Subject: Replacement left handlebar switch, 110 to 250 cc motorcycles

We sell spare parts for small 12 V motorcycles and need a left handlebar switch assembly, complete with its harness. We expect to sell 200,000 a year and can pay 7 euros each, ex works.

With the hand on the grip and in gloves, the rider must be able to change between high and low beam, flash the headlamp, signal a turn, sound the horn and set the carburettor's choke. The headlamp draws 60 W and must not go dark while the beam changes. The flash has its own feed and must work with the lights off. The turn signals must cancel by feel, without hunting for a middle position.

Changing beam or signalling should take 5 to 12 N wherever the thumb lands, and cancelling at most 20 N. People are rough: allow for 100 N on the beam and horn controls and 50 N on the others.

The bar is 22.2 mm in diameter, with a 4.2 mm hole in its top, 37.5 mm from the end of the grip. Beyond the grip, 65 mm of bar is free. With its controls in any position, the assembly must stay within 90 mm front to rear and 95 mm in height. It should weigh no more than 200 g with its harness.

The choke cable has a 1.5 mm wire, a 6 x 6 mm barrel nipple and an 8 mm elbow. The carburettor needs at least 11 mm of pull and pulls back with 25 N. The choke must stay wherever it is set.

The loom's latching socket takes nine 2.8 x 0.5 mm blades, three by three, at 4 and 5 mm pitch: lamp feed, high, low, flash feed, flasher, left, right and two for the horn. It lies 400 mm from the switch, measured along the harness.

The motorcycles stand outdoors in sun and rain. We don't ask for protection against water jets.

**Design reasoning**

## What the hand, the lamp and the carburettor ask for

A 60 W lamp at 12 V draws 5 A, so every contact is sized for that. The worst mechanical case is a 100 N thumb on a control that is already at its stop: the force goes through the switch's insides to the shell. The choke must wind at least 11 mm of cable and hold 25 N without a hand on it. The price is low for five controls and a harness, so the switches should share parts.

## Sharing 65 mm of handlebar

The grip's end gets the switches, the middle gets the clamp, and the inboard end gets the choke. The shell is 53.4 mm long and the choke ring ends at 58.4 mm.

The beam rocker sits on top, the flash trigger in front, and the turn knob and horn button face the rider. Knob and button side by side would need 13 mm of knob, about 6 mm of travel each way and 17 mm of button, or 42 mm. Only 30 mm lies between the end wall and the first clamp rib. The horn therefore goes underneath, its middle 18.6 mm below the knob's. This sets the depth: the turn switch's cover passes 0.5 mm under the bar, the button's underside lies 38.3 mm below the bar's axis, and the shell ends at 42 mm.

The housing splits level with the bar's axis. A split into front and rear halves would run a seam through the rocker's window, where rain lands. The level split keeps the top whole and lets the screws enter from below.

## Gripping the bar

Two M5 x 35 screws stand between two ribs. The half-round seats in these ribs close 0.3 mm under the bar's size, so they grip before the shells meet. A third seat, at the grip's end, has the bar's own size and only steadies the pod. A 4 mm steel peg enters the bar's hole by 3.1 mm and stops turning and sliding.

## A choke that turns on the bar

A lever on its own pivot would need a shaft, bearings and, for 11 mm of pull over 50 degrees, a 25 mm drum beside the bar. The bar is already a shaft, so an acetal ring turns on it with 0.25 mm of clearance. The cable winds at 15 mm radius over 50 degrees: 15 x 50 x π/180 = 13.1 mm.

A wave washer presses the ring's flange on the end wall with about 85 N. At a friction of 0.2, flange and washer resist with 85 x 0.2 x (15.3 + 13.3) = 486 N·mm, and the cable pulls with 25 x 15 = 375 N·mm. Holding needs a friction of 0.15.

## One contact for four switches

Bought snap switches lose on two counts: there would be several in each pod, and a snap changeover breaks one circuit before it makes the next, so the lamp would blink. Instead, a silver-plated brass bridge joins brass rivets in all four switches. One bridge and one rivet serve everywhere, four and ten to a pod. The rivet's 1.6 mm shank has 2.0 mm² of section, or 2.5 A/mm² at 5 A.

In the beam and turn switches a spring presses the bridge. Its 0.35 mm wire in three coils of 3.25 mm mean diameter gives 70,000 x 0.35⁴ / (8 x 3.25³ x 3) = 1.3 N/mm, so 1.7 mm of squeeze gives about 2 N.

Wires are soldered to the rivets' tails. Nylon would soften there, so the parts that hold rivets are phenolic.

## Changing beam without a dark moment

The rocker swings 12 degrees each way, and its finger slides a carrier 1.9 mm each way. The high and low rivets leave 4 mm between their heads, and the bridge has a 4 mm flat. Half-way, the spring tips the bridge onto both. At either end it clears the unused rivet by 0.9 mm. A sprung ball crosses a ridge on the board and holds each side.

The ball's spring has seven coils of 0.5 mm wire, or 70,000 x 0.5⁴ / (8 x 2.4³ x 7) = 5.7 N/mm, and 1.96 mm of squeeze gives 11.1 N. Nine coils would give 8.6 N, and the rocker's very end would move at an estimated 4.4 N, under the 5 N asked. The ball sits 11 mm from the pin on a flank at 28 degrees to its path, so the extra 2.5 N adds 2.5 x 11 x tan 28° / 17 = 0.9 N at the end, 17 mm out. That makes 5.3 N.

The board passes only 0.7 mm above the bar, so the rivets sit behind its crown, where their tails have room. Most of the board is 2 mm thick. Its screwed ears and the braces along its ends are 5 mm, because they carry the thumb's push to the screws.

## Turn signals that cancel by feel

A knob that stays left or right is simpler, but the rider must then find the middle and may signal the other way. Here the lever springs back to the centre while a separate carrier stays switched on. Pushing the knob in from the centre cancels.

The lever swings 17 degrees each way on a 4 mm post. After about 9 degrees its tail pin takes the carrier along, and a ball holds the carrier in a notch 8 degrees from its middle. When the knob is pushed, a key on the tail enters a slot in the steel cover and keeps the lever straight, while the pin runs up a pointed hole and cams the carrier back to off. A sprung plate with a V returns the lever from both motions.

## Flash and horn

The trigger and the button each carry a bridge onto two rivets in a block. The same block serves both. The bridges rock on crowned seats, so they lie on both rivets. The flash joins its own feed to the high beam, whatever the rocker does.

## Rain and the harness

A gasket would cost money and would have to seal round four moving controls and a turning ring. The lower shell's lip stands in a rebate of the upper one instead, and each room has a 3 mm drain. The contacts are greased.

A cable tie round the sleeve is trapped between two ribs, so a pull on the harness stops there and not at the solder.

## Making 200,000 a year

- **Shells, beam frame, turn lever:** moulded in PA6-GF30. The shells have 2.2 mm walls and part at the rim.
- **Choke ring, trigger, carriers, return plate:** moulded in acetal, which slides well.
- **Rocker, knob, horn button:** moulded in ABS for their looks. Outside parts in acetal and ABS use UV-stabilised grades.
- **Beam board, turn case, contact blocks:** moulded in phenolic, the beam board in a glass-fibre grade. It is brittle, so they have ribs or thick ears where they carry load.
- **Bridges:** made in a progressive die. **Rivets:** cold headed.
- **Turn cover and trigger plate:** blanked from 1.2 mm steel and zinc plated.
- **Plug housing:** moulded in PA6. **Springs:** coiled from stainless wire. **Pins and peg:** knurled steel, zinc plated.
- **Bought:** screws, inserts, balls, wave washer, blades, sleeve, wire and tie.

## Order of assembly

Rivets go into their boards and the harness is soldered on the bench. The beam switch is closed by staking two studs of its frame under the board, then screwed into the upper shell. The flash block, trigger and choke ring follow. The lower shell takes the harness, then the horn, then the turn case, which is stacked from above and closed by its cover. The knob is pinned on, and two screws close the pod.

## Check against the brief

- **Room:** met. 58.4 of 65 mm along the bar, about 79 of 90 mm front to rear, and about 85 of 95 mm high as the choke lever passes upright.
- **Mass:** to be tested, as the assembly with its nine wires is estimated close to 200 g. If it is over, the signal and horn wires must be thinner.
- **Bar, hole, cable, blades:** met. The seats suit a 22.2 mm bar, and a 4 mm peg enters the 4.2 mm hole at 37.5 mm. The nipple has a 6.4 mm hole, the wire a 1.8 mm slit and the elbow an 8.2 mm seat. The blades are 2.8 x 0.5 mm at 4 and 5 mm pitch. **Latching in the loom's socket:** to be tested, as the latch's sizes aren't given; the buyer must supply them.
- **Harness reach:** met, with about 450 mm of sleeve outside the pod for a socket 400 mm away.
- **Choke pull:** met, 13.1 mm against 11 mm. **Holding 25 N:** to be tested; a greasy flange could creep, so flange and washer must stay dry, or the washer must press harder.
- **No dark moment:** to be tested, as the overlap half-way is small; it has to be worked out with the tolerances of bridge and rivets.
- **Flash with lights off:** met, as its two rivets join the flash feed to the high beam without the lamp feed. **Cancelling by feel:** to be tested when dry, as the lever centres only up to an estimated friction of 0.31.
- **Contact heating at 60 W:** to be tested.
- **5 to 12 N:** missed at the edges. The beam is estimated at about 6 to 9 N, and 5.3 N at the rocker's very end, but over 12 N close to its pin. An estimate of 5.3 N is too near 5 N to count as met: it must be measured, and the ball's spring made stiffer if it falls short. The turn knob is estimated at up to 11 N greased and 14 N dry. The turn switch needs softer detent and return springs to stay within 12 N dry, yet they mustn't take the greased knob under 5 N; their sizes have to be worked out. Force climbs toward the rocker's pin: 5.3 N at the end, about 17 mm out, is 12 N at 7.5 mm, so the buyer must say whether the strip this far either side of the pin may take more.
- **Cancelling within 20 N:** missed when dry, at an estimated 21 N; 10 to 17 N greased. The push works against both the return springs and the carrier's detent. The softer springs must bring it within 20 N and still centre the lever.
- **100 N and 50 N:** to be tested. The beam board is the tightest place, at an estimated 50 MPa where plain phenolic bears about 60. A crack there could put the headlamp out at night, so this board is moulded in a glass-fibre phenolic, which is about twice as strong but wears the mould faster.
- **Use in gloves, hand on the grip:** to be tested, above all the choke lever, which starts 45 mm from the grip.
- **Rain and sun:** to be tested. Without a gasket, water gets in and must drain.
- **7 euros:** not costed, which must be done before release. The shared bridge, rivet and block, the plated brass, the blanked cover and the missing gasket serve it.

## Still open

The model that follows doesn't have the softer turn springs yet.

- **Turn switch's detent and return springs:** hold up release.
- **Overlap half-way through the beam change, and cost:** hold up release.
- **Strip beside the rocker's pin:** holds up only the rocker, until the buyer answers.
- **Latch's sizes:** hold up only the plug housing, until the buyer supplies them.

design.py (build123d, millimetres) builds the pieces and their assembly, and ends with product, the parts list, where each made piece names the folder of its shop programs. Its other words: bodies: what moves as one, the first standing still; joins: how the copies of a body hold; joints: a tree, each at 0 in the pose drawn; holds_by: the pair that keeps a setting, or hand, or load; flexible: thin and springy; stops: copies that meet at the end of a range; followers: pushed along until they touch; springs: their two ends; cables: drawn only; order: each copy with the way it comes from, and how far; show: about six seconds of the product at work; set: formed after fitting; pushed: stays until it is moved on; part_of: the larger machine; in_place: wound, tied or threaded where it sits; limbs: a latch, tab or flap that bends as part of its piece; yearly: how many are made in a year; spec: the ratings, loads, sizes and flows of such a product; turn: leaves its place by turning. Part 1 of 2:

FILE: design.py
"""Left handlebar switch pod of a motorcycle: beam rocker, PASS trigger, turn switch, horn, choke lever and harness."""
from functools import cache
from math import copysign, cos, radians, sin, tan

from build123d import *


CUT = Mode.SUBTRACT
DRAFT, RIB_DRAFT, PLAY, REACH = 1, 0.6, 0.2, 40  # REACH runs past the shells' walls

# Shells. The bar runs along y from the grip's end; they part at z = 0, and the rider sits toward +x.
WALL, LENGTH, EDGE_R = 2.2, 53.4, 1
BAND = [(-0.5, -29.6, 24.2, 28), (2.5, -33, 26.6, 30.5), (55, -39.4, 34.8, 33.6)]  # y, front, rear, top
CONE = [(18, -35.7, 39.7, 47), (37, -33.1, 28.2, 34.8), (54, -26.6, 18, 23)]  # likewise
KNEE, SHOULDER, REAR_LEAN = 18, 6.5, 7  # the flat face toward the rider
SIDE_LEAN, CONE_SHIFT = 3, 5  # the arches' lean at the seam; the cone's crown lies behind its middle
DEPTH, BOTTOM_SCALE, BOTTOM_SHIFT, BOTTOM_R = 42, (0.79, 0.97, 1), -3.5, 2.5  # lower shell
LIP_H, RIB_T = 1.2, 1.8
BAR_D, PINCH = 22.2, 0.15  # standard 7/8 inch handlebar; the seats either side of the screws close PINCH under it
SADDLE_Y, SADDLE_T, PARTITION_Y, PARTITION_T = 33.3, 2, 42, 2.4  # the two ribs that carry those seats
CLAMPS, CLAMP_BOSS_D, CLAMP_HOLE_D, CLAMP_SEAT, CLAMP_POCKET_D = [(-17, 37), (17, 37)], 10, 5.3, -27, 10.2
INSERT_D, INSERT_L, INSERT_HEAD, INSERT_BOSS_D = 6.4, 9.5, (7.9, 1.1), 11.4  # standard headed M5 heat-set insert; its knurl is 0.7 over its hole, INSERT_D
PEG_AT, PEG_D, PEG_L, PEG_KNURL, PEG_TIP = (0, 37.5), 4, 10, 6, 8  # enters a hole in the bar
BOSS_D, PILOT_D, SCREW_HOLE_D, EAR_D, EAR_T = 5.8, 2.3, 3.1, 5.6, 1.5  # for 2.9 mm tapping screws
PIN_D, PIN_L, PIN_HOLE_D = 2, 22, 2.25  # pivot pins and their running holes
GRIP = 0.02  # pins and peg are drawn plain; their knurls stand 0.2 over the diameter and bite by that much more
DRAINS, DRAIN_D = [(-14, 12), (5, 37.5), (7, 47.5)], 3  # one in each room of the lower shell
SHEET = 1.2  # cover and retaining plate

# Choke ring, along y from its face toward the shell
RING_Y, RING_D, RING_T, RING_BORE = 53.9, 37, 4.5, 22.45
DRUM_D, FLANGE_D, FLANGE_Y, FLANGE_T, DRUM_Y = 28.4, 32.6, -3.05, 1.8, -9.65
LUG_R, LUG_ANGLE, NIPPLE_D, NIPPLE_R, CABLE_R = 21, 40, 6.4, 16.5, 15  # for a standard choke cable with a 6 x 6 barrel nipple
CHOKE_SWING, SPIGOT_END, SLIT_W, SLIT_DEPTH = 50, -10.8, 1.8, 4.1
PADDLE_L, PADDLE_ROOT_R, PADDLE_END_R, PADDLE_BEVEL, RING_CHAMFER = 8.6, 27.8, 33, 9, (1.6, 2.3)
LEVER_SIDE = [(-1, 16), (1.4, 28), (8.4, 40), (10.2, 41.2), (11.8, 41), (14, 40.8), (15, 38.8), (13.6, 11)]  # three arcs and a line
LEVER_CORE, LEVER_RIB = [(1.8, 17.5), (3.8, 28), (10.6, 38.6), (12.8, 38.6), (11.8, 13)], (7.5, 19)
WASHER_ID, WASHER_OD, WASHER_T, WASHER_H = 25, 32, 0.45, 1.2
RAMP_DEPTH, RAMP_ANGLE = 0.9, 22  # lead-in on the partition, which squeezes the washer as the shells close
GUIDE_AT, GUIDE_D, GUIDE_SEAT, GUIDE_TOP, GUIDE_SLOT = (-CABLE_R, 47.2), 8.2, -33, -31, 6.4  # the cable's 8 mm elbow bears on the seat; the nipple passes the square slot crosswise

# Contacts, shared by the four switches
BRIDGE_L, BRIDGE_W, BRIDGE_H, BRIDGE_T, BRIDGE_R, BRIDGE_HOLE = 12, 6, 2.2, 0.5, 0.5, 2
HEAD_D, HEAD_H, HEAD_R, SHANK_D, SHANK_L, TAIL_D, TAIL_H = 3, 0.8, 0.3, 1.6, 1.5, 2.4, 0.8
PROUD, TRACK = 0.3, 4  # wiped heads stand out so far, on two tracks either side of the bridge's middle
BOARD_T = HEAD_H + SHANK_L - PROUD
CARRIER_FOOT, CARRIER_TOP, SPRING_SEAT, BALL_D = PROUD + PLAY, 4.6, 3.7, 3
BLOCK_L, BLOCK_W, BLOCK_PITCH, WELL_D, WELL_DEPTH = 17, 10, 11, 4.4, 6
BLOCK_RIB, BLOCK_RIB_PITCH = (14.4, 1.3, 1.6), 6.1  # length, width, height: they carry a push past the rivets' holes, and fit between the posts
SEAT_L, SEAT_W, SEAT_LAND, SEAT_FALL = 11, 3.9, 2, 0.4  # a pushed bridge rocks on the land until it lies on both rivets
SPIGOT = (BRIDGE_HOLE - PLAY, BRIDGE_T + PLAY, 2.6, 0.6)  # keeps it there: diameter, length, and the staked head's diameter and height

# Beam switch, about the rocker's pin
WINDOW = [(-14.6, 4.9), (-16.1, 16), (-16.4, 26.6), (1, 28.8), (21.8, 23.8), (16.3, 6.2), (0, 5)]
WINDOW_R, WINDOW_GAP = 3.5, 0.6
ROCKER_AT, ROCK, ROCKER_WALL, ROCKER_DRAFT, RIDGE_SKEW = Vector(2.3, 16.9, 25.5), 12, 1.5, 5, 0.14
ROCKER_TOP = [(-22, 6.8), (-6.6, 11.1), (-4.2, 8.7), (10, 7.8), (23, 5.8)]  # heights
SKIRT, FINGER_D, FINGER_L, FINGER_TIP, FINGER_SEAT = -3, 5.4, 11.4, 0.9, -2
BEAM_FLOOR, FRAME_L, FRAME_W, FRAME_WALL, CHEEKS_W, CHEEK_T, STOP_L = -11.7, 28, 20, 2, 17.4, 1.5, 4.5
BEAM_BRIDGE, BEAM_THROW, BEAM_SPREAD, CARRIER_FRONT, PIT, PIT_FLANK = 12, 1.9, 3.5, -5.4, (2.6, 3.6, 4.1), 16
BEAM_EARS, BEAM_PILOTS = [(-22.6, 11.1), (17.6, -11.1)], (9, 7.2)
BEAM_STUDS, STUD = [(0.6 * x, y) for x, y in BEAM_EARS], (2, BOARD_T, 3.2, 0.8)  # staked under the board, they make the switch a unit
BOARD_EAR_T, BEAM_SCREW_L = 5, 13  # the board's ears carry the thumb's push to the screws; braces as thick run from them along its ends
BRACES = [[(-26, -11), (-11, -11), (-11, 6), (-16.5, 9), (-16.5, 15), (-26, 15)], [(13.5, -15), (21, -15), (21, 1), (15, 1), (15, -5), (13.5, -8)]]  # clear of studs and rivets
FENCE_X, FENCE_T, FENCE_H, CHUTE_AT, CHUTE_H, FORK_W = 5.8, 1.3, 2.8, (9.5, 7.2), 13.3, 2.3  # keep solder and wires from the bar and the clamp
BEAM_RIVETS = [(BEAM_BRIDGE, -TRACK), (BEAM_BRIDGE - BEAM_SPREAD, TRACK), (BEAM_BRIDGE + BEAM_SPREAD, TRACK)]  # feed, low, high
BEAM_BALL = (-BEAM_FLOOR * cos(radians(PIT_FLANK)) - BALL_D / 2) / cos(radians(PIT_FLANK + ROCK))

# PASS trigger, about its pin
TRIGGER_AT, TRIGGER_H, TRIGGER_R, PASS_SWING = Vector(-27, 21, 8.5), 14, 15.8, 10
BLADE, BLADE_T, WEDGE_BACK, WEDGE_ANGLE, BLEND_R = [(-4.5, 0.8), (-12.3, -15.9)], 4.8, -0.4, 229, 2
TRIGGER_CORE = [(-5.4, 0.9), (-13.1, -15.7), (-11.6, -16.4), (-9.2, -11), (-1.8, -14.1), (-1.8, -3.2), (-3.8, 0.2)]
NOTCH_Y, NOTCH_TOP = (4.8, 24.1), 15.8
PASS_ARM, PASS_FACE, HUB_D, HUB_H, PIN_END, PLATE_SCREW, PLATE_PILOT = 10.5, 2.5, 6, 14.4, 19.8, (-20, 19.4), 24
PASS_GAP = (PASS_FACE + (PASS_ARM + HEAD_D / 2 - HEAD_R) * sin(radians(PASS_SWING))) / cos(radians(PASS_SWING)) - PASS_FACE
PLATE = [(-3.2, -15, 2), (10.4, -15, 2), (10.4, 3.2, 2), (-3.2, 3.2, 2)]  # x, y, radius
PLATE_HOLES = [(0, 0, PIN_D + PLAY), (PLATE_SCREW[0] - TRIGGER_AT.X, PLATE_SCREW[1] - TRIGGER_AT.Y, SCREW_HOLE_D)]
PLATE_TOP = TRIGGER_AT.Z - BLOCK_L / 2

# Turn switch and horn, about the post on the case's floor, x toward the knob
TURN_AT, TURN_YAW = Vector(13.6, 15.4, -21.6), -8
KNOB_X, KNOB = 15.2, [(0, 11, 6), (1.4, 13.2, 8.8), (8.3, 7.4, 7)]  # x, width, height
LEVER_SWING, CARRIER_SWING, LOST_SWING, PUSH, NOTCH_FLANK = 17, 8, 8.4, 4, 25
POST_D, CAM_PIN_D, CAM_PIN_L, CAM_R, CAM_LEAD, V_ANGLE = 4, 3, 2.9, 9, 0.4, 49
POST_FOOT_D, GATE_X = 5.6, 2  # the carrier swings on the post's foot; the gate's cheeks are solid from GATE_X to the rear
KEY_X, KEY_L, KEY_W = -9.4, 3, 2.4  # on the lever's tail: it swings in the cover's window, and is guided by its slot when pushed
KEY_SIDE = [(KEY_X + KEY_L + 1, 3.5), (KEY_X + 0.5, 4.6), (KEY_X - PLAY, (KEY_W + PLAY) / 2), (KEY_X - PUSH - 2 * PLAY, (KEY_W + PLAY) / 2)]
KEY_WINDOW = [*[(x, y, 0.5) for x, y in KEY_SIDE], *[(x, -y, 0.5) for x, y in KEY_SIDE[::-1]]]
TURN_BRIDGE, TURN_SPREAD, TURN_BALL, ARM_W, NOSE_W, SWEEP_W = 21.8, 5.7, 36, 8.8, 5.6, 17.3
LEVER_W, LEVER_T, STEM_W, STEM_END, KNOB_PIN_X, KNOB_PIN_L = 11, 3.7, 5, 20.7, 18, 6
LEVER_WALL_X, LEVER_WINDOW, LEVER_TILT = 12, (17, 7), 30  # where it passes the wall; it goes in tilted
KNOB_RECESS, RECESS_DEPTH = (21, 10), 1
CASE_FRONT, CASE_REAR, CASE_W, CASE_WALL, LEDGE, CASE_TOP = -41.4, 7, 21.8, 1.4, 4.8, 8.8
TURN_EARS, TURN_EAR_T, CASE_DRAIN = [(-35, -14), (3.9, 14)], 2.2, (-31, 0)
(EAR_A, _), (EAR_B, EAR_Y), EAR_R = *TURN_EARS, 3.1
COVER = [(CASE_FRONT, -CASE_W / 2, 1.5), (EAR_A - EAR_R, -CASE_W / 2, 1.5), (EAR_A - EAR_R, -EAR_Y - EAR_R, 2.8), (EAR_A + EAR_R, -EAR_Y - EAR_R, 2.8), (EAR_A + EAR_R, -CASE_W / 2, 3),
         (CASE_REAR, -CASE_W / 2, 1.5), (CASE_REAR, EAR_Y + EAR_R, 2.8), (EAR_B - EAR_R, EAR_Y + EAR_R, 2.8), (EAR_B - EAR_R, CASE_W / 2, 3), (CASE_FRONT, CASE_W / 2, 1.5)]  # x, y, radius
COVER_HOLES = [*[(x, y, SCREW_HOLE_D) for x, y in TURN_EARS], (0, 0, POST_D)]  # the last props the post's tapered end
TURN_RIVETS = [(TRACK - TURN_BRIDGE, 0), (-TURN_BRIDGE - TRACK, -TURN_SPREAD), (-TURN_BRIDGE - TRACK, TURN_SPREAD)]  # flasher, right, left
RETURN_SEAT, RETURN_PITCH, RETURN_FLOOR = -28, 12, 0.9
LEVER_Z = (LEDGE + CASE_TOP) / 2
HORN_W, HORN_H, HORN_FRONT, HORN_BACK, HORN_FACE, HORN_STROKE, KEEPER = 17, 9.8, 14, -7.5, -10, 2.5, 3
HORN_Z, HORN_PLAY, HORN_WALL_X, RAIL_PITCH = -11.8, 0.15, 3.9, 10  # a gloved thumb passes under the turn knob
HORN_CORE, CORE_PITCHES = (2.5, 7.2), (4.7, 12.2)
TURN_SEAT, TURN_PILOT = TURN_AT.Z + CASE_TOP - TURN_EAR_T, 9

# Springs: wire, outer diameter, active coils, free length, fitted length
SPRINGS = {"beam detent": (0.5, 2.9, 7, 9.5, BEAM_BALL - BALL_D / 2 + FINGER_SEAT),
           "turn detent": (0.3, 2.9, 6, 8, 5.7),
           "contact": (0.35, 3.6, 3, 4.6, SPRING_SEAT - PROUD - BRIDGE_T),
           "return": (0.3, 2.6, 15, 16.8, RETURN_SEAT - CASE_FRONT - CASE_WALL),
           "pass": (0.55, 4, 6, 10, WELL_DEPTH + PASS_GAP),
           "horn": (0.45, 4, 6, 10.8, WELL_DEPTH + HORN_STROKE)}

# Harness
EXIT_X, EXIT_Z, EXIT_D, NECK_D, THROAT_W, TIE_Y, TIE_W = -2.2, -25, 12.8, 9, 7.2, 39.2, 2.5
SLEEVE_T, SLEEVE_GIRTH, SLEEVE_FOLD, SLEEVE_Z, WIRE_D = 0.5, 22, 0.6, 7.2, 1.9
SLEEVE_NECK = [(35.5, NECK_D), (TIE_Y, NECK_D), (43, NECK_D), (47, 9.6), (52, 11.5)]  # y, diameter: the tie gathers it in pleats, which are drawn smooth
SLEEVE_RUN = [(-2.5, 60, 13.5), (-3.6, 69, 14), (-6.3, 84, 14), (-8, 95, 12.5), (-15, 108, 11.5), (-25, 118, 14.5), (-35, 127, 13), (-47.5, 134, 11.5),
              (-62, 140, 11.5), (-75, 143, 12.5), (-87, 145.5, 11.5), (-100, 146, 13), (-112.5, 144.5, 10.5), (-125, 138, 10.5), (-137.5, 128, 8.5),
              (-145.5, 116, 10), (-152, 103, 8), (-156, 84, 8.5), (-159, 65, 8.5), (-159.5, 48, 9), (-158.5, 29, 12), (-156, 13, 12.5), (-149.5, 0.5, 10.5),
              (-137.5, -7.5, 13.5), (-121, -13, 9), (-104, -13.2, 11), (-87, -12, 10), (-74.5, -8.5, 8), (-66.5, 0, 9), (-61.8, 11, 9.5), (-59, 21, 10),
              (-57.3, 27.5, 10.4), (-56, 32.5, 12)]  # x, y, width
FAN = [(-58, 32.5, 1.9, 0, 0), (-58, 46, 2.3, 0.6, 0), (-61.8, 61, 2.7, 1, 0.7)]  # the wires beyond the sleeve: x, y, pitch, stagger of the rows, skew
PLUG_AT, PLUG_YAW, PLUG_ROLL = (-68.4, 74.9, 11.45), 29, 15
PLUG_BODY, PLUG_SHROUD, PLUG_WALL, PLUG_FLOOR = (13.4, 16.4, 11), (15.6, 19.6, 15.8), 1, 1.2
LATCH_BACK, LATCH_L, LATCH_W, LATCH_T, HOOK, HOOK_H = 9.7, 8.4, 4, 1.4, 1.6, 2.4
LATCH_ROOT, LATCH_SWING = 6, 8  # the arm is free of the shroud so far behind the mouth
WAY_PITCH, TAB_W, TAB_T, TAB_L = (4, 5), 2.8, 0.5, 7.6  # 9-way plug with standard 2.8 mm blades, their width along the 5 mm pitch
CAVITY, WEB_Z, WEB_T, PLUG_KEY = (3, 3.6), 7.5, 1.2, 1.2  # the lances lock on the web, behind the shroud's floor

POD = Pos(0, 0, DEPTH)
BEAM, TURN = Pos(ROCKER_AT), Pos(TURN_AT) * Rot(0, 0, TURN_YAW)
TURN_BOSSES = [tuple((TURN * Pos(x, y)).position)[:2] for x, y in TURN_EARS]
PASS_BLOCK = Location(Plane(TRIGGER_AT + (PASS_FACE + PASS_GAP, -PASS_ARM, 0), (0, 0, 1), (-1, 0, 0)))
HORN_BLOCK = TURN * Location(Plane((HORN_FACE - HORN_STROKE, 0, HORN_Z), (0, 1, 0), (1, 0, 0)))
PLUG = Pos(PLUG_AT) * Rot(0, 0, PLUG_YAW) * Rot(-90, 0, 0) * Rot(0, 0, PLUG_ROLL)
WAYS = [(col, row) for row in (-1, 0, 1) for col in (-1, 0, 1)]


def slope(angle):
    return tan(radians(angle))


def polar(r, angle):
    return r * cos(radians(angle)), r * sin(radians(angle))


def spot(place, x=0, y=0, z=0):
    return (place * Pos(x, y, z)).position


def way(place, x=0, y=0, z=0):
    return spot(place, x, y, z) - place.position


def level(z):
    return Plane.XY.offset(z)


def across(y):
    """The plane square to the bar at y; it faces the grip."""
    return Plane.XZ.offset(-y)


def strip(x0, x1, width, y=0, r=0):
    """Sketches a rectangle from x0 to x1."""
    with Locations(((x0 + x1) / 2, y)):
        if r:
            RectangleRounded(x1 - x0, width, r)
        else:
            Rectangle(x1 - x0, width)


def rounded(corners):
    """Sketches an outline from corners of x, y and radius."""
    Polygon(*[c[:2] for c in corners], align=None)
    for x, y, r in corners:
        if r:
            fillet(vertices().sort_by_distance((x, y, 0))[0], r)


def pillars(places, d, z0, z1, flare=0, mode=Mode.ADD):
    """Round bosses or holes, d across at z0, that widen by flare degrees toward z1."""
    length = abs(z1 - z0)
    with Locations(*[Plane((x, y, (z0 + z1) / 2), z_dir=(0, 0, z1 - z0)) for x, y in places]):
        if flare:
            Cone(d / 2, d / 2 + length * slope(flare), length, mode=mode)
        else:
            Cylinder(d / 2, length, mode=mode)


def stud(d, length, head_d, head_h, is_set):
    """A stud along z with its end staked to a head."""
    end_d = head_d if is_set else d
    with BuildPart() as post:
        pillars([(0, 0)], d, -0.2, length)
        pillars([(0, 0)], end_d, length, length + head_h * (head_d / end_d) ** 2)
    return post.part


# ---- Shells

def arch(y, front, rear, top, knee):
    crown, lean = (front + rear) / 2 + (0 if knee else CONE_SHIFT), top * slope(SIDE_LEAN)
    with BuildSketch(across(y)) as section:
        with BuildLine():
            Bezier((front, 0), (front + lean, top), (crown, top))
            if knee:
                Bezier((crown, top), (rear - SHOULDER, top), (rear - knee * slope(REAR_LEAN), knee))
                Line((rear - knee * slope(REAR_LEAN), knee), (rear, 0))
            else:
                Bezier((crown, top), (rear - lean, top), (rear, 0))
            Line((rear, 0), (front, 0))
        make_face()
    return section.sketch


@cache
def upper_body(inset=0):
    """The band that carries the switches, met at a crease by the cone that falls to the choke ring."""
    steep = 1.2 * inset
    with BuildPart() as body:
        loft([arch(y + inset / 3, f + inset, r - inset, t - inset, KNEE - inset / 3) for y, f, r, t in BAND], ruled=True)
        with BuildPart(mode=Mode.INTERSECT):
            cone = [arch(y, f + steep, r - steep, t - steep, 0) for y, f, r, t in CONE]
            loft(cone)
            extrude(cone[0], CONE[0][0] + 1, dir=(0, -1, 0))
        split(bisect_by=Plane((0, inset, 0), z_dir=(0, 1, -slope(DRAFT))))
        split(bisect_by=Plane((0, LENGTH - inset, 0), z_dir=(0, -1, -slope(DRAFT))))
    return body.part


def rim(inset=0):
    return upper_body(inset).faces().sort_by(Axis.Z)[0]


@cache
def lower_body(inset=0):
    share = 1 - inset / DEPTH
    bottom = scale(rim(inset), tuple(1 - (1 - s) * share for s in BOTTOM_SCALE), about=(0, LENGTH / 2, 0), mode=Mode.PRIVATE)
    bottom = Pos(BOTTOM_SHIFT * share, 0, inset - DEPTH) * bottom.face()
    return loft([rim(inset), bottom], ruled=True, mode=Mode.PRIVATE)


def seam(inner, outer, height):
    """A band between two depths under the skin: the lip, or its rebate."""
    return extrude(rim(outer) - rim(inner), height, dir=(0, 0, 1), mode=Mode.PRIVATE)


def bores(side):
    """In the shell above (1) or below (-1), clear of the lip: the seat that steadies the grip's end, the two that clamp, and the choke ring's bearing."""
    with BuildPart() as tool:
        for y, length, d, sunk in ((-1, WALL + 2, BAR_D, 0), (SADDLE_Y - 2, PARTITION_Y - SADDLE_Y + 4, BAR_D, PINCH), (LENGTH - WALL - 0.6, WALL + 2, DRUM_D + 2 * PLAY, 0)):
            with BuildSketch(across(y)):
                with Locations((0, -side * sunk)):
                    Circle(d / 2)
                    if side < 0:
                        Rectangle(d, 2 * LIP_H, align=(Align.CENTER, Align.MIN))
            extrude(amount=-length)
    return tool.part


def washer_ramp():
    """Bevels the partition along the seam and round the bar's seat, on the washer's side."""
    y, depth = PARTITION_Y + PARTITION_T / 2 - RAMP_DEPTH, RAMP_DEPTH + PLAY
    rise = depth / slope(RAMP_ANGLE)
    with BuildPart() as tool:
        with BuildSketch(Plane.YZ):
            Polygon((y, 0), (y + depth, -rise), (y + depth, rise), align=None)
        extrude(amount=WASHER_OD / 2 + 0.5, both=True)
        for d, at in ((BAR_D - 4 * PINCH, y), (BAR_D - 4 * PINCH + 2 * rise, y + depth)):
            with BuildSketch(across(at)):
                Circle(d / 2)
        loft()
    return tool.part

def saddle(height):
    """The rib between the clamp screws' bosses."""
    with BuildPart() as rib:
        with BuildSketch():
            strip(CLAMPS[0][0], CLAMPS[1][0], SADDLE_T, SADDLE_Y)
        extrude(amount=height, taper=-RIB_DRAFT)
    return rib.part


def window_outline(inset=0):
    a, ab, b, bc, c, d, da = WINDOW
    with BuildSketch() as outline:
        with BuildLine():
            ThreePointArc(a, ab, b)
            ThreePointArc(b, bc, c)
            Line(c, d)
            ThreePointArc(d, da, a)
        make_face()
        fillet(outline.vertices(), WINDOW_R)
        if inset:
            offset(amount=-inset)
    return outline.sketch


def rocker_window():
    return extrude(Pos(0, 0, ROCKER_AT.Z + SKIRT) * window_outline(), 14, dir=(0, 0, 1), taper=-DRAFT, mode=Mode.PRIVATE)


def trigger_notch():
    with BuildPart() as tool:
        with BuildSketch(level(NOTCH_TOP)):
            strip(-REACH, TRIGGER_AT.X, NOTCH_Y[1] - NOTCH_Y[0], sum(NOTCH_Y) / 2)
        extrude(amount=-NOTCH_TOP - 1, taper=-RIB_DRAFT)
    return tool.part

def block_posts(width, depth):
    """Two grooved posts for a contact block, from their open end along z; the rivets' heads stand at x = 0."""
    with BuildPart() as posts:
        with BuildSketch():
            for side in (-1, 1):
                strip(-HEAD_H - SHANK_L - 1.4, 0.8, 2.6, side * (width / 2 + 0.4))
        extrude(amount=30, taper=-RIB_DRAFT)
        with BuildSketch(level(depth + 0.05)):
            strip(-HEAD_H - SHANK_L - 0.02, -HEAD_H + PLAY, width + 0.3)
        extrude(amount=-depth - 0.05, taper=-RIB_DRAFT, mode=CUT)
    return posts.part


def make_upper_shell():
    beam_bosses, beam_seat = [(ROCKER_AT.X + x, ROCKER_AT.Y + y) for x, y in BEAM_EARS], ROCKER_AT.Z + BEAM_FLOOR + EAR_T
    pin_at = [(TRIGGER_AT.X, TRIGGER_AT.Y)]
    with BuildPart() as room:  # the hollow, less the ribs and bosses that stand in it
        add(upper_body(WALL))
        with BuildSketch():
            strip(-REACH, REACH, PARTITION_T, PARTITION_Y)
        with BuildSketch(level(FLANGE_D / 2 + 1)):  # stop of the choke, pulled
            strip(0.05, RIB_T, LENGTH - PARTITION_Y, (LENGTH + PARTITION_Y) / 2)
        with BuildSketch(level(beam_seat)):  # ties the beam switch's rear boss into its corner
            with Locations(beam_bosses[1]):
                Polygon((-2, 0), (-2, -5), (6, -5), (6, 2), (0, 2), align=None)
        extrude(amount=REACH, taper=-RIB_DRAFT, mode=CUT)
        with BuildPart(mode=CUT):  # bosses; those of the inserts and the peg are cored up to the wall
            pillars(CLAMPS, INSERT_BOSS_D, 0, REACH, RIB_DRAFT)
            add(saddle(REACH))
            pillars([PEG_AT], 2 * PEG_D, BAR_D / 2 + PLAY, REACH, RIB_DRAFT)
            for places, z in (([PLATE_SCREW], PLATE_TOP), (beam_bosses, beam_seat), (pin_at, NOTCH_TOP + PLAY)):
                pillars(places, BOSS_D, z, REACH, RIB_DRAFT)
            pillars(CLAMPS, INSERT_D - 0.5, INSERT_L + 1, REACH, -RIB_DRAFT, CUT)
            pillars([PEG_AT], PEG_D - 0.8, PEG_TIP + PEG_L, REACH, -RIB_DRAFT, CUT)
        add(Pos(PASS_BLOCK.position.X, PASS_BLOCK.position.Y, PLATE_TOP) * Rot(0, 0, 180) * block_posts(BLOCK_W, BLOCK_L), mode=CUT)
    with BuildPart() as shell:
        add(upper_body())
        fillet([e for e in shell.edges() if e.center().Z > 1 and not 1 < e.center().Y < LENGTH - 1], EDGE_R)
        add([room.part, seam(WALL + 0.3, WALL / 2 - 0.1, LIP_H + PLAY), bores(1), washer_ramp(), rocker_window(), trigger_notch()], mode=CUT)
        pillars(CLAMPS, INSERT_D, 0, INSERT_L + 1, -RIB_DRAFT, CUT)  # seats and pilot holes
        pillars(CLAMPS, INSERT_HEAD[0] + 0.1, 0, INSERT_HEAD[1], -DRAFT, CUT)
        pillars([PEG_AT], PEG_D - GRIP, PEG_TIP + PEG_L, PEG_TIP, 0, CUT)
        pillars(pin_at, PIN_D - GRIP, NOTCH_TOP, PIN_END, 0, CUT)
        pillars([PLATE_SCREW], PILOT_D, PLATE_TOP, PLATE_PILOT, -RIB_DRAFT, CUT)
        for place, depth in zip(beam_bosses, BEAM_PILOTS):
            pillars([place], PILOT_D, beam_seat, beam_seat + depth, -RIB_DRAFT, CUT)
    return shell.part


def nipple_way(end):
    """The square slot for the choke cable's nipple, from the guide's top down or up to the height end."""
    with BuildPart() as tool:
        with BuildSketch(level(GUIDE_TOP)):
            with Locations(GUIDE_AT):
                RectangleRounded(GUIDE_SLOT, GUIDE_SLOT, 0.4)
        extrude(amount=end - GUIDE_TOP, taper=-RIB_DRAFT)
    return tool.part


def bottom_pockets(grow=0):
    """The choke cable's guide, the clamp screws' holes with room for their heads, and coring under the turn switch's bosses.
    The rear pocket opens through the sloping wall. The holes are narrowest at the seam, where their rims bear on the inserts."""
    with BuildPart() as tool:
        with BuildSketch(level(CLAMP_SEAT + 1.2 * grow)):
            with Locations(CLAMPS[0]):
                Circle(CLAMP_POCKET_D / 2 + grow)
            SlotCenterPoint(Vector(CLAMPS[1]) + (6, 0), CLAMPS[1], CLAMP_POCKET_D + 2 * grow)
        with BuildSketch(Plane(TURN).offset(CLAMP_SEAT + 1.2 * grow - TURN_AT.Z)):
            strip(EAR_B - 2 - grow, REACH, 8 + 2 * grow, EAR_Y + 1.2, 1 + grow)
        extrude(amount=-CLAMP_SEAT - DEPTH - 4, taper=-DRAFT)
        pillars(CLAMPS, CLAMP_HOLE_D, 0, CLAMP_SEAT, RIB_DRAFT)
        pillars(TURN_BOSSES[:1], DRAIN_D, TURN_SEAT - TURN_PILOT - 1.5, -DEPTH - 1, RIB_DRAFT)
        pillars([GUIDE_AT], GUIDE_D + 1.8 * grow, GUIDE_SEAT + grow, -DEPTH - 1, RIB_DRAFT)
        add(nipple_way(-DEPTH - 1))
    return tool.part


def rear_windows(reach=16):
    """A recess into which the turn knob is pushed, and openings for its lever and the horn button."""
    lever = Plane((17, *tuple(spot(TURN, LEVER_WALL_X, 0, LEVER_Z))[1:]), (0, 1, 0), (1, 0, 0))
    horn = Plane(spot(TURN, HORN_WALL_X, -0.3, HORN_Z), way(TURN, y=1), way(TURN, x=1))
    with BuildPart() as tool:
        with BuildSketch(lever):
            RectangleRounded(*KNOB_RECESS, 2)
        extrude(amount=reach)
        add(lower_body(RECESS_DEPTH), mode=CUT)
        with BuildSketch(lever):
            RectangleRounded(*LEVER_WINDOW, 1)
        with BuildSketch(horn):
            RectangleRounded(HORN_W + 1.1, HORN_H + 2 * PLAY, 1.5)
        extrude(amount=reach, dir=(1, 0, 0))
    return tool.part


def harness_throat():
    """Opens the harness's seats upward: the finished harness is pressed flat and laid in, and rounds out below."""
    with BuildPart() as tool:
        with BuildSketch(level(EXIT_Z)):
            strip(EXIT_X - THROAT_W / 2, EXIT_X + THROAT_W / 2, LENGTH - SADDLE_Y + 4, (LENGTH + SADDLE_Y) / 2)
        extrude(amount=-EXIT_Z, taper=-DRAFT)
    return tool.part


def harness_exit(reach=2):
    with BuildPart() as tool:
        for d, y in ((NECK_D, SADDLE_Y - 2), (EXIT_D, LENGTH - 4)):
            with BuildSketch(across(y)):
                with Locations((EXIT_X, EXIT_Z)):
                    Circle(d / 2)
            extrude(amount=y - LENGTH - reach)
    return tool.part


def make_lower_shell():
    front, rear = TURN_BOSSES
    with BuildPart() as room:  # the hollow, less the ribs and bosses that stand in it
        add(lower_body(WALL))
        fillet(room.faces().sort_by(Axis.Z)[0].edges(), 1)
        with BuildSketch():
            strip(-REACH, REACH, PARTITION_T, PARTITION_Y)
        with BuildSketch():  # stop of the choke, released
            strip(-LUG_R + 1.2 - RIB_T, -LUG_R + 1.2, LENGTH - PARTITION_Y, (LENGTH + PARTITION_Y) / 2)
        extrude(amount=-DEPTH, taper=-RIB_DRAFT, mode=CUT)
        pillars(CLAMPS, CLAMP_BOSS_D, 0, -DEPTH, RIB_DRAFT, CUT)
        add([saddle(-DEPTH), bottom_pockets(2)], mode=CUT)
        pillars(TURN_BOSSES, BOSS_D, TURN_SEAT, -DEPTH, RIB_DRAFT, CUT)
        with BuildSketch(level(TURN_SEAT)):  # ties these bosses to the walls and the clamp's boss
            strip(front[0] - 1.5, front[0] + 1.5, 4, 2.5)
            strip(rear[0], REACH, RIB_T, rear[1])
            strip(rear[0] - 2.2, rear[0] + 1, 4, rear[1] + 2.5)
        extrude(amount=-DEPTH, taper=-RIB_DRAFT, mode=CUT)
        add(TURN * Pos(HORN_FACE - HORN_STROKE, 0, HORN_Z + BLOCK_W / 2) * Rot(180, 0, 0) * block_posts(BLOCK_L, BLOCK_W), mode=CUT)
        with BuildSketch(Plane(TURN).offset(HORN_Z - HORN_H / 2 - HORN_PLAY)):  # rails under the horn button
            for side in (-1, 1):
                strip(HORN_BACK - HORN_STROKE, HORN_WALL_X + WALL, RIB_T, side * RAIL_PITCH / 2)
        extrude(amount=-6, taper=-DRAFT, mode=CUT)
        with BuildSketch(Plane(TURN).offset(-BOARD_T)):  # guides beside it, which also carry the turn case
            for side in (-1, 1):
                strip(HORN_FACE - HORN_STROKE + 0.4, CASE_REAR + WALL, RIB_T - 0.4, side * (HORN_W + RIB_T + 0.2) / 2)
        extrude(amount=-20, taper=-RIB_DRAFT, mode=CUT)
    with BuildPart() as shell:
        add(lower_body())
        fillet([e for e in shell.edges() if e.center().Z < -1], BOTTOM_R)
        add(room.part, mode=CUT)
        add(seam(WALL - 0.1, WALL / 2 + 0.05, LIP_H))
        add([bores(-1), washer_ramp(), bottom_pockets(), nipple_way(CLAMP_SEAT + 3), rear_windows(), harness_throat(), harness_exit()], mode=CUT)
        pillars(TURN_BOSSES, PILOT_D, TURN_SEAT, TURN_SEAT - TURN_PILOT, -RIB_DRAFT, CUT)
        pillars(DRAINS, DRAIN_D, WALL + 1 - DEPTH, -DEPTH, 0, CUT)
    return shell.part


# ---- Choke

def choke_lever(wall=0):
    """The thumb lever, whose paddle overhangs the shell's cone; with a wall, the pocket that cores it."""
    with BuildSketch(Plane.XZ) as side:
        with BuildLine():
            for k in (0, 2, 4):
                ThreePointArc(*LEVER_SIDE[k:k + 3])
            Polyline(*LEVER_SIDE[-2:], LEVER_SIDE[0])
        make_face()
    with BuildPart() as lever:
        if wall:
            with BuildSketch(across(RING_T)):
                Polygon(*LEVER_CORE, align=None)
                with Locations(LEVER_RIB):
                    Rectangle(wall, 18, mode=CUT)
            extrude(amount=RING_T + PADDLE_L - wall, taper=DRAFT)
        else:
            for length in (-RING_T, PADDLE_L):
                half = extrude(side.sketch, length, mode=Mode.PRIVATE).solid()
                add(half.draft(half.faces().filter_by(Plane.XZ, reverse=True), Plane((0, 0, 0), z_dir=(0, -length, 0)), DRAFT))
        with BuildSketch():  # room for the shell
            rounded([(0, wall, 0), (0, -PADDLE_L - 1, 0), (PADDLE_END_R + wall + 0.6, -PADDLE_L - 1, 0), (PADDLE_ROOT_R + wall, wall, 3)])
        with BuildSketch():  # the paddle's end falls back toward its tip
            Polygon((PADDLE_END_R, wall - PADDLE_L), (PADDLE_END_R, -PADDLE_L - 1), (PADDLE_END_R + 12, -PADDLE_L - 1), (PADDLE_END_R + 12, wall - PADDLE_L + 12 * slope(PADDLE_BEVEL)), align=None)
        revolve(axis=Axis.Y, mode=CUT)
    return lever.part


def make_choke_ring():
    drum, bore, spigot = DRUM_D / 2, RING_BORE / 2, WASHER_ID / 2 - PLAY
    nipple = polar(NIPPLE_R, 90 + LUG_ANGLE / 2)
    with BuildPart() as ring:
        with BuildSketch():  # ring, neck, flange, cable drum and the washer's spigot
            Polygon((bore, SPIGOT_END), (spigot, SPIGOT_END), (spigot, DRUM_Y), (drum - 0.1, DRUM_Y), (drum, FLANGE_Y - FLANGE_T),
                    (FLANGE_D / 2, FLANGE_Y - FLANGE_T), (FLANGE_D / 2, FLANGE_Y), (drum, FLANGE_Y), (drum, 0), (RING_D / 2, 0), (RING_D / 2, RING_T - RING_CHAMFER[1]),
                    (RING_D / 2 - RING_CHAMFER[0], RING_T), (bore + (RING_T - SPIGOT_END) * slope(0.53), RING_T), align=None)
        revolve(axis=Axis.Y)
        add(choke_lever())
        with BuildSketch(across(FLANGE_Y)):  # lug for the cable's nipple
            Circle(LUG_R)
            Polygon((0, 0), polar(30, 90), polar(30, 90 + LUG_ANGLE), align=None, mode=Mode.INTERSECT)
            Circle(bore + 1.5, mode=CUT)
        extrude(amount=FLANGE_Y - DRUM_Y, taper=DRAFT)
        with BuildSketch(across(DRUM_Y)):  # hole for the nipple, which end wall and washer keep in, and slit for the wire
            with Locations(nipple):
                Circle(NIPPLE_D / 2)
        extrude(amount=DRUM_Y - FLANGE_Y, taper=RIB_DRAFT, mode=CUT)
        with BuildSketch(across(DRUM_Y)):
            SlotCenterPoint(polar(CABLE_R + 0.3, 90 + LUG_ANGLE * 0.8), polar(CABLE_R + 0.6, 90 + LUG_ANGLE / 2), SLIT_W)
        extrude(amount=-SLIT_DEPTH, taper=RIB_DRAFT, mode=CUT)
        add(choke_lever(2), mode=CUT)
        with BuildSketch(across(RING_T)):  # coring
            Circle(bore + 3.9)
            Circle(bore + 1.9, mode=CUT)
        extrude(amount=2.5, mode=CUT)
    return ring.part


def make_wave_washer():
    rise = (WASHER_H - WASHER_T) / 2
    rims = [Edge.make_spline([(*polar(d / 2, a), rise * (1 + cos(radians(3 * a)))) for a in range(0, 360, 15)], periodic=True) for d in (WASHER_ID, WASHER_OD)]
    return Solid.extrude(Face.make_surface_from_curves(*rims), (0, 0, WASHER_T))


# ---- Contacts

def make_bridge():
    with BuildPart() as bridge:
        with BuildSketch(Plane.YZ) as section:
            Rectangle(BRIDGE_W, BRIDGE_H, align=(Align.CENTER, Align.MIN))
            fillet(section.vertices().group_by(Axis.Y)[0], BRIDGE_R + BRIDGE_T)
            with Locations((0, BRIDGE_T)):
                RectangleRounded(BRIDGE_W - 2 * BRIDGE_T, 2 * BRIDGE_H, BRIDGE_R, align=(Align.CENTER, Align.MIN), mode=CUT)
        extrude(amount=BRIDGE_L / 2, both=True)
        Hole(BRIDGE_HOLE / 2)
    return bridge.part


def make_contact_rivet(is_set=True):
    with BuildPart() as rivet:
        pillars([(0, 0)], HEAD_D, 0, -HEAD_H)
        fillet(rivet.edges().sort_by(Axis.Z)[-1], HEAD_R)
        pillars([(0, 0)], SHANK_D, -HEAD_H, -HEAD_H - SHANK_L)
        tail_d = TAIL_D if is_set else SHANK_D
        pillars([(0, 0)], tail_d, -HEAD_H - SHANK_L, -HEAD_H - SHANK_L - TAIL_H * (TAIL_D / tail_d) ** 2)
    return rivet.part


def rivet_seats(places):
    """Sinks the heads into a floor at z = 0."""
    with Locations(*places):
        CounterBoreHole(SHANK_D / 2 + 0.05, HEAD_D / 2 + 0.1, HEAD_H - PROUD, BOARD_T)


def bridge_pocket(x, angle):
    """Room in a carrier's underside for a bridge and its spring."""
    pillars([(x, 0)], SPRINGS["contact"][1] + 0.3, 0, SPRING_SEAT, 0, CUT)
    with Locations((x, 0, 0)):
        Box(BRIDGE_W + 2 * PLAY, BRIDGE_L + 2 * PLAY, 2 * (PROUD + BRIDGE_H + 0.3), rotation=(0, 0, angle), mode=CUT)


def make_contact_block():
    """Carries the two rivets of a push switch, their heads at z = 0, and a well for its spring."""
    with BuildPart() as block:
        with BuildSketch(level(-HEAD_H)):
            RectangleRounded(BLOCK_L, BLOCK_W, 0.5)
        extrude(amount=-SHANK_L)
        with Locations((0, 0, -HEAD_H - SHANK_L)), GridLocations(0, BLOCK_RIB_PITCH, 1, 2):
            Box(*BLOCK_RIB, align=(Align.CENTER, Align.CENTER, Align.MAX))
        pillars([(0, 0)], WELL_D + 2.5, -HEAD_H, -WELL_DEPTH - 1.3, -DRAFT)
        pillars([(0, 0)], WELL_D, 0, -WELL_DEPTH, -DRAFT, CUT)
        with GridLocations(BLOCK_PITCH, 0, 2, 1):
            Hole(SHANK_D / 2 + 0.05)
    return block.part


def make_spring(kind):
    wire, outer, _, _, fitted = SPRINGS[kind]
    with BuildPart() as spring:
        with BuildSketch():
            Circle(outer / 2)
            Circle(outer / 2 - wire, mode=CUT)
        extrude(amount=fitted)
    return spring.part


# ---- Beam switch

def rocker_cap(inset=0):
    """The raised front pad ends in a slanting ridge, behind which the thumb's hollow runs down to the rear."""
    with BuildPart() as cap:
        extrude(Pos(-ROCKER_AT.X, -ROCKER_AT.Y, SKIRT) * window_outline(WINDOW_GAP + inset), 15, dir=(0, 0, 1), taper=ROCKER_DRAFT)
        with BuildSketch(Plane.XZ.shift_origin((0, 0, -inset))) as above:
            with BuildLine():
                FilletPolyline(ROCKER_TOP, radius=[1.5, 3, 40])
                Polyline(ROCKER_TOP[-1], (ROCKER_TOP[-1][0], 16), (ROCKER_TOP[0][0], 16), ROCKER_TOP[0])
            make_face()
        extrude(amount=14, dir=(RIDGE_SKEW, -1, 0), both=True, mode=CUT)
    return cap.part


def make_beam_rocker():
    with BuildPart() as rocker:
        add(rocker_cap())
        sides = [f for f in rocker.faces() if f.bounding_box().min.Z < 0]
        fillet([e for f in sides for e in f.edges() if e.bounding_box().min.Z > 0], 1.2)
        with BuildPart(mode=CUT):  # the hollow, less a rib that braces the finger and lands on the stops
            add(rocker_cap(ROCKER_WALL))
            with BuildSketch(level(SKIRT)):
                strip(-REACH, REACH, 0.6 * ROCKER_WALL)
            extrude(amount=14, taper=-RIB_DRAFT, mode=CUT)
        pillars([(0, 0)], FINGER_D, FINGER_TIP - FINGER_L, 7.5, RIB_DRAFT)  # finger, with the detent's bore
        pillars([(0, 0)], FINGER_D, FINGER_TIP - FINGER_L, -FINGER_L, -30)
        pillars([(0, 0)], BALL_D + 0.15, FINGER_SEAT, -FINGER_L, RIB_DRAFT, CUT)
        with BuildSketch(level(FINGER_SEAT)):
            SlotOverall(3, 1.4)
        extrude(amount=8.5, taper=RIB_DRAFT, mode=CUT)
        with Locations(Plane.XZ):
            Hole(PIN_HOLE_D / 2)
    return rocker.part


def beam_outline():
    with BuildSketch() as outline:
        Rectangle(FRAME_L, FRAME_W)
        for x, y in BEAM_EARS:
            SlotCenterPoint((0.75 * x, y), (x, y), EAR_D)
    return outline.sketch

def make_beam_frame(is_set=True):
    pin_z, knee, end = -BEAM_FLOOR, FRAME_L / 2 - STOP_L, FRAME_L / 2
    top, end_top = (pin_z + SKIRT / cos(radians(ROCK)) - x * slope(ROCK) for x in (knee, end))  # the rocker lands flat on the sloping ends
    above = [(2, pin_z + 3), (5.5, top), (knee, top), (end, end_top), (end, pin_z + 4)]
    with BuildPart() as frame:
        extrude(beam_outline(), EAR_T)
        with BuildSketch():
            Rectangle(FRAME_L, FRAME_W)
        extrude(amount=top, taper=RIB_DRAFT)
        with BuildSketch(level(top)):
            with GridLocations(0, CHEEKS_W - CHEEK_T, 1, 2):
                Rectangle(12, CHEEK_T + 0.1)
        extrude(amount=pin_z + 3 - top, taper=RIB_DRAFT)
        with BuildSketch(Plane.XZ):
            Polygon(*above, *[(-x, z) for x, z in above[::-1]], align=None)
        extrude(amount=FRAME_W, both=True, mode=CUT)
        with BuildSketch():  # the carrier's channel
            Rectangle(FRAME_L + 4, FRAME_W - 2 * FRAME_WALL)
        extrude(amount=CARRIER_TOP + 0.15, taper=RIB_DRAFT, mode=CUT)
        with BuildSketch():
            SlotOverall(FINGER_D + 4.6, FINGER_D + 1)
        extrude(amount=top, mode=CUT)
        pillars(BEAM_EARS, SCREW_HOLE_D, 0, EAR_T, 0, CUT)
        with Locations(Plane.XZ.shift_origin((0, 0, pin_z))):
            Hole((PIN_D - GRIP) / 2)
        with Locations(*[Plane((x, y, 0), z_dir=(0, 0, -1)) for x, y in BEAM_STUDS]):
            add(stud(*STUD, is_set))
    return frame.part

def make_beam_board():
    pit = [(PIT[0], -PIT[0] * slope(PIT_FLANK)), (PIT[1], -PIT[0] * slope(PIT_FLANK)), (PIT[2], 0), (PIT[2], 1)]
    (chute_x, chute_y), end, edge = CHUTE_AT, BEAM_EARS[1][0] + EAR_D / 2, BEAM_EARS[0][1] + EAR_D / 2
    with BuildPart() as board:
        with BuildSketch() as plan:
            add(beam_outline())
            strip(BEAM_STUDS[1][0], end, -2 * BEAM_EARS[1][1])
            strip(-FRAME_L / 2, end, edge, edge / 2)  # shelf that carries the PASS wires over the bar, and the fork where they drop
            for x, y in BEAM_EARS:  # gussets
                Polygon((x, y), (0, y / 2), (copysign(FRAME_L / 2, x), 0), Vector(x, y) - Vector(-x, 2 * y).normalized() * (EAR_D / 2 - 0.1), align=None)
            with Locations((end, (FRAME_W + FORK_W) / 2 - 0.1)):
                SlotOverall(2 * (end - chute_x - FENCE_T - 0.5), FORK_W, mode=CUT)
        extrude(amount=-BOARD_T)
        with BuildSketch(level(-BOARD_T)):
            for brace in BRACES:
                Polygon(*brace, align=None)
            add(plan.sketch, mode=Mode.INTERSECT)
        extrude(amount=BOARD_T - BOARD_EAR_T, taper=RIB_DRAFT)
        with BuildSketch(level(-BOARD_T)):  # fence between the bar and the rivets' tails
            strip(FENCE_X - FENCE_T / 2, FENCE_X + FENCE_T / 2, FRAME_W)
        extrude(amount=-FENCE_H)
        with BuildSketch(level(-BOARD_T)):  # corner in which the wires go down past the seam
            strip(chute_x - 0.2, chute_x + FENCE_T + 0.1, edge - chute_y, (edge + chute_y) / 2)
            strip(chute_x, end, FENCE_T + 0.3, edge - (FENCE_T + 0.3) / 2)
        extrude(amount=-CHUTE_H, taper=RIB_DRAFT)
        with BuildSketch(Plane.XZ):  # two pits with the detent's ridge between them
            Polygon((0, 0), *pit, *[(-x, z) for x, z in pit[::-1]], align=None)
        extrude(amount=BALL_D / 2 + 0.1, both=True, mode=CUT)
        rivet_seats(BEAM_RIVETS)
        pillars(BEAM_EARS, SCREW_HOLE_D, 0, -BOARD_EAR_T, 0, CUT)
        pillars(BEAM_STUDS, STUD[0] + 0.1, 0, -BOARD_T, 0, CUT)
    return board.part


def make_beam_carrier():
    height = CARRIER_TOP - CARRIER_FOOT
    with BuildPart() as carrier:
        with BuildSketch(level(CARRIER_FOOT)):
            strip(CARRIER_FRONT, BEAM_BRIDGE + BRIDGE_W / 2 + 1.5, FRAME_W - 2 * FRAME_WALL - 2 * PLAY, r=1)
        extrude(amount=height, taper=DRAFT)
        for z, flare in ((CARRIER_FOOT, 0), (CARRIER_TOP, height * slope(ROCK))):  # the finger's window
            with BuildSketch(level(z)):
                Rectangle(FINGER_D - 0.1 + 2 * flare, FINGER_D + 0.7 + flare / 4)
        loft(mode=CUT)
        bridge_pocket(BEAM_BRIDGE, 0)
        with BuildSketch(level(CARRIER_FOOT)):  # coring
            for side in (-1, 1):
                strip(CARRIER_FRONT + 1.4, BEAM_BRIDGE - BRIDGE_W / 2 - 1.6, 2, side * FINGER_D, 0.5)
            strip(FINGER_D - 0.6, BEAM_BRIDGE - BRIDGE_W / 2 - 1.6, 2 * FINGER_D, r=0.5)
        extrude(amount=2.6, mode=CUT)
    return carrier.part


# ---- PASS and horn

def make_pass_trigger(is_set=True):
    (heel, tip), seat = BLADE, PASS_FACE - BRIDGE_T
    with BuildPart() as trigger:
        with BuildSketch():  # the finger's blade
            SlotCenterPoint((Vector(heel) + tip) / 2, tip, BLADE_T)
        extrude(amount=TRIGGER_H / 2, taper=DRAFT)
        fillet(trigger.edges().group_by(Axis.Z)[-1], 1.2)
        with BuildSketch():  # the wedge that fills the window
            Circle(TRIGGER_R)
            Polygon(heel, polar(TRIGGER_R + 2, WEDGE_ANGLE), (WEDGE_BACK, -TRIGGER_R - 4), (WEDGE_BACK, heel[1]), align=None, mode=Mode.INTERSECT)
            SlotCenterPoint((Vector(heel) + tip) / 2, tip, BLADE_T - 0.4)
            fillet(vertices().sort_by_distance((*polar(TRIGGER_R, WEDGE_ANGLE + 12), 0))[0], BLEND_R)
        extrude(amount=TRIGGER_H / 2 - 0.4, taper=DRAFT)
        for z, fall in ((0, 0), (SEAT_LAND / 2, 0), (SEAT_L / 2, SEAT_FALL)):  # bridge's seat, hub and spigot
            with BuildSketch(level(z)):
                strip(-1, seat - fall, SEAT_W - fall / 4, -PASS_ARM)
        loft(ruled=True)
        mirror(about=Plane.XY)
        for end in (HUB_H / 2, PLATE_TOP + PLAY - TRIGGER_AT.Z):
            pillars([(0, 0)], HUB_D, 0, end, -DRAFT)
        with Locations(Plane((seat, -PASS_ARM, 0), z_dir=(1, 0, 0))):
            add(stud(*SPIGOT, is_set))
        with BuildSketch(level(-TRIGGER_H / 2)):  # coring
            Polygon(*TRIGGER_CORE, align=None)
        extrude(amount=TRIGGER_H - 2, taper=DRAFT, mode=CUT)
        Hole(PIN_HOLE_D / 2)
    return trigger.part


def pierced_sheet(outline, holes, windows=()):
    with BuildPart() as plate:
        with BuildSketch():
            rounded(outline)
        extrude(amount=SHEET)
        for window in windows:
            with BuildSketch():
                rounded(window)
            extrude(amount=SHEET, mode=CUT)
        for x, y, d in holes:
            with Locations((x, y)):
                Hole(d / 2)
    return plate.part


def make_retaining_plate():
    return pierced_sheet(PLATE, PLATE_HOLES)


def keeper_window(reach=3):
    with BuildPart() as tool:
        with BuildSketch(level(HORN_H / 2 - 2)):
            strip(0, KEEPER + HORN_STROKE + 0.4, KEEPER + 0.4)
        extrude(amount=reach)
    return tool.part


def make_horn_button(is_set=True):
    length, seat = HORN_FRONT - HORN_BACK, HORN_FACE + BRIDGE_T
    roof = [(HORN_BACK, SEAT_L / 2), (seat + SEAT_FALL, SEAT_L / 2), (seat, SEAT_LAND / 2)]
    with BuildPart() as button:
        with BuildSketch(Plane.YZ.offset(HORN_BACK)):
            RectangleRounded(HORN_W, HORN_H, 1.5)
        extrude(amount=length, taper=RIB_DRAFT)
        fillet(button.faces().sort_by(Axis.X)[-1].edges(), 1)
        with BuildSketch():  # the bridge's seat
            Polygon(*roof, *[(x, -y) for x, y in roof[::-1]], align=None)
        extrude(amount=SEAT_W / 2, both=True)
        with BuildSketch(Plane.YZ.offset(HORN_FACE)):  # coring
            for pitch in CORE_PITCHES:
                with GridLocations(pitch, 0, 2, 1):
                    Rectangle(*HORN_CORE)
        extrude(amount=HORN_FRONT - HORN_FACE - 1.8, taper=RIB_DRAFT, mode=CUT)
        with Locations(Plane((seat, 0, 0), z_dir=(-1, 0, 0))):
            add(stud(*SPIGOT, is_set))
        add(keeper_window(), mode=CUT)
    return button.part


# ---- Turn switch

def make_turn_case():
    notch = TURN_BALL + BALL_D / 2 / cos(radians(NOTCH_FLANK))
    ridge = notch - TURN_BALL * slope(CARRIER_SWING / 2) * slope(NOTCH_FLANK) + 0.1
    teeth = [polar(ridge if k % 2 else notch, 180 + k * CARRIER_SWING / 2) for k in range(-3, 4)]
    rear, half, side = CASE_REAR - CASE_WALL, CASE_W / 2 - CASE_WALL, SWEEP_W / 2
    horn_top = BOARD_T + HORN_Z + HORN_H / 2
    with BuildPart() as case:
        with BuildSketch(level(CASE_TOP)):
            rounded(COVER)
        extrude(amount=-TURN_EAR_T)
        with BuildSketch(level(CASE_TOP)):
            strip(CASE_FRONT, CASE_REAR, CASE_W, r=1.5)
        extrude(amount=-CASE_TOP - BOARD_T, taper=RIB_DRAFT)
        with BuildSketch():  # the carrier's room, with three notches for its ball
            Polygon(*teeth, (0.6 - TURN_BALL, -side), (GATE_X, -side), (GATE_X, side), (0.6 - TURN_BALL, side), align=None)
            Circle(rear)
        extrude(amount=LEDGE, taper=-RIB_DRAFT, mode=CUT)
        with BuildSketch(level(LEDGE)):  # the return plate's room, and the gate that limits the lever's swing
            strip(CASE_FRONT + CASE_WALL, GATE_X + 0.1, 2 * half)
            gate = [(x, LEVER_W / 2 / cos(radians(LEVER_SWING)) + x * slope(LEVER_SWING)) for x in (0, CASE_REAR + 1)]
            Polygon(*[(x, -y) for x, y in gate], *gate[::-1], align=None)
        extrude(amount=CASE_TOP - LEDGE, taper=-RIB_DRAFT, mode=CUT)
        pillars([(0, 0)], POST_D, 0, CASE_TOP + SHEET, -RIB_DRAFT)
        pillars([(0, 0)], POST_FOOT_D, 0, LEDGE, -RIB_DRAFT)
        pillars([CASE_DRAIN], DRAIN_D, 0, -BOARD_T, 0, CUT)
        with BuildSketch(level(-BOARD_T)):  # rails over the horn's button and block, and a web between them that braces the keeper
            for k in (-1, 1):
                strip(HORN_FACE - HORN_STROKE - 3, HORN_WALL_X, RIB_T, k * RAIL_PITCH / 2)
            strip(-1, HORN_WALL_X, RAIL_PITCH)
        extrude(amount=horn_top + HORN_PLAY, taper=RIB_DRAFT)
        with BuildSketch(level(-BOARD_T)):  # keeper of the button
            strip(-0.06, KEEPER, KEEPER)
        extrude(amount=horn_top - 1.6, taper=RIB_DRAFT)
        rivet_seats(TURN_RIVETS)
        pillars(TURN_EARS, SCREW_HOLE_D, CASE_TOP, CASE_TOP - TURN_EAR_T, 0, CUT)
    return case.part


def make_turn_cover():
    return pierced_sheet(COVER, COVER_HOLES, [KEY_WINDOW])


def make_turn_carrier():
    seat = TURN_BALL - BALL_D / 2 - SPRINGS["turn detent"][4]
    with BuildPart() as carrier:
        with BuildSketch(level(CARRIER_FOOT)):
            SlotCenterPoint((-5, 0), (0, 0), ARM_W)
            strip(-seat - 0.3, -1, ARM_W)
            strip(-TURN_BALL - 0.1, -seat, NOSE_W)
        extrude(amount=CARRIER_TOP - CARRIER_FOOT, taper=DRAFT)
        pillars([(0, 0)], POST_FOOT_D + 0.25, CARRIER_FOOT, CARRIER_TOP, RIB_DRAFT, CUT)
        with BuildSketch(level(CARRIER_FOOT)):  # cam hole: wide where the pin rests and until the lever's key is in its slot, then pointed
            flank = [polar(r, 180 - LOST_SWING) for r in (CAM_R, CAM_R + CAM_LEAD)]
            Polygon(*flank, (-CAM_R - PUSH, 0), *[(x, -y) for x, y in flank[::-1]], align=None)
            offset(amount=CAM_PIN_D / 2 + 0.1)
        extrude(amount=CARRIER_TOP, taper=-RIB_DRAFT, mode=CUT)
        bridge_pocket(-TURN_BRIDGE, 90)
        pillars([(-5.1, 0)], 1.8, CARRIER_TOP, 1.5, 0, CUT)  # coring
        with BuildSketch(level(CARRIER_TOP - BALL_D)):
            strip(-TURN_BALL - 1, -seat, BALL_D + PLAY)
        extrude(amount=BALL_D, mode=CUT)
    return carrier.part
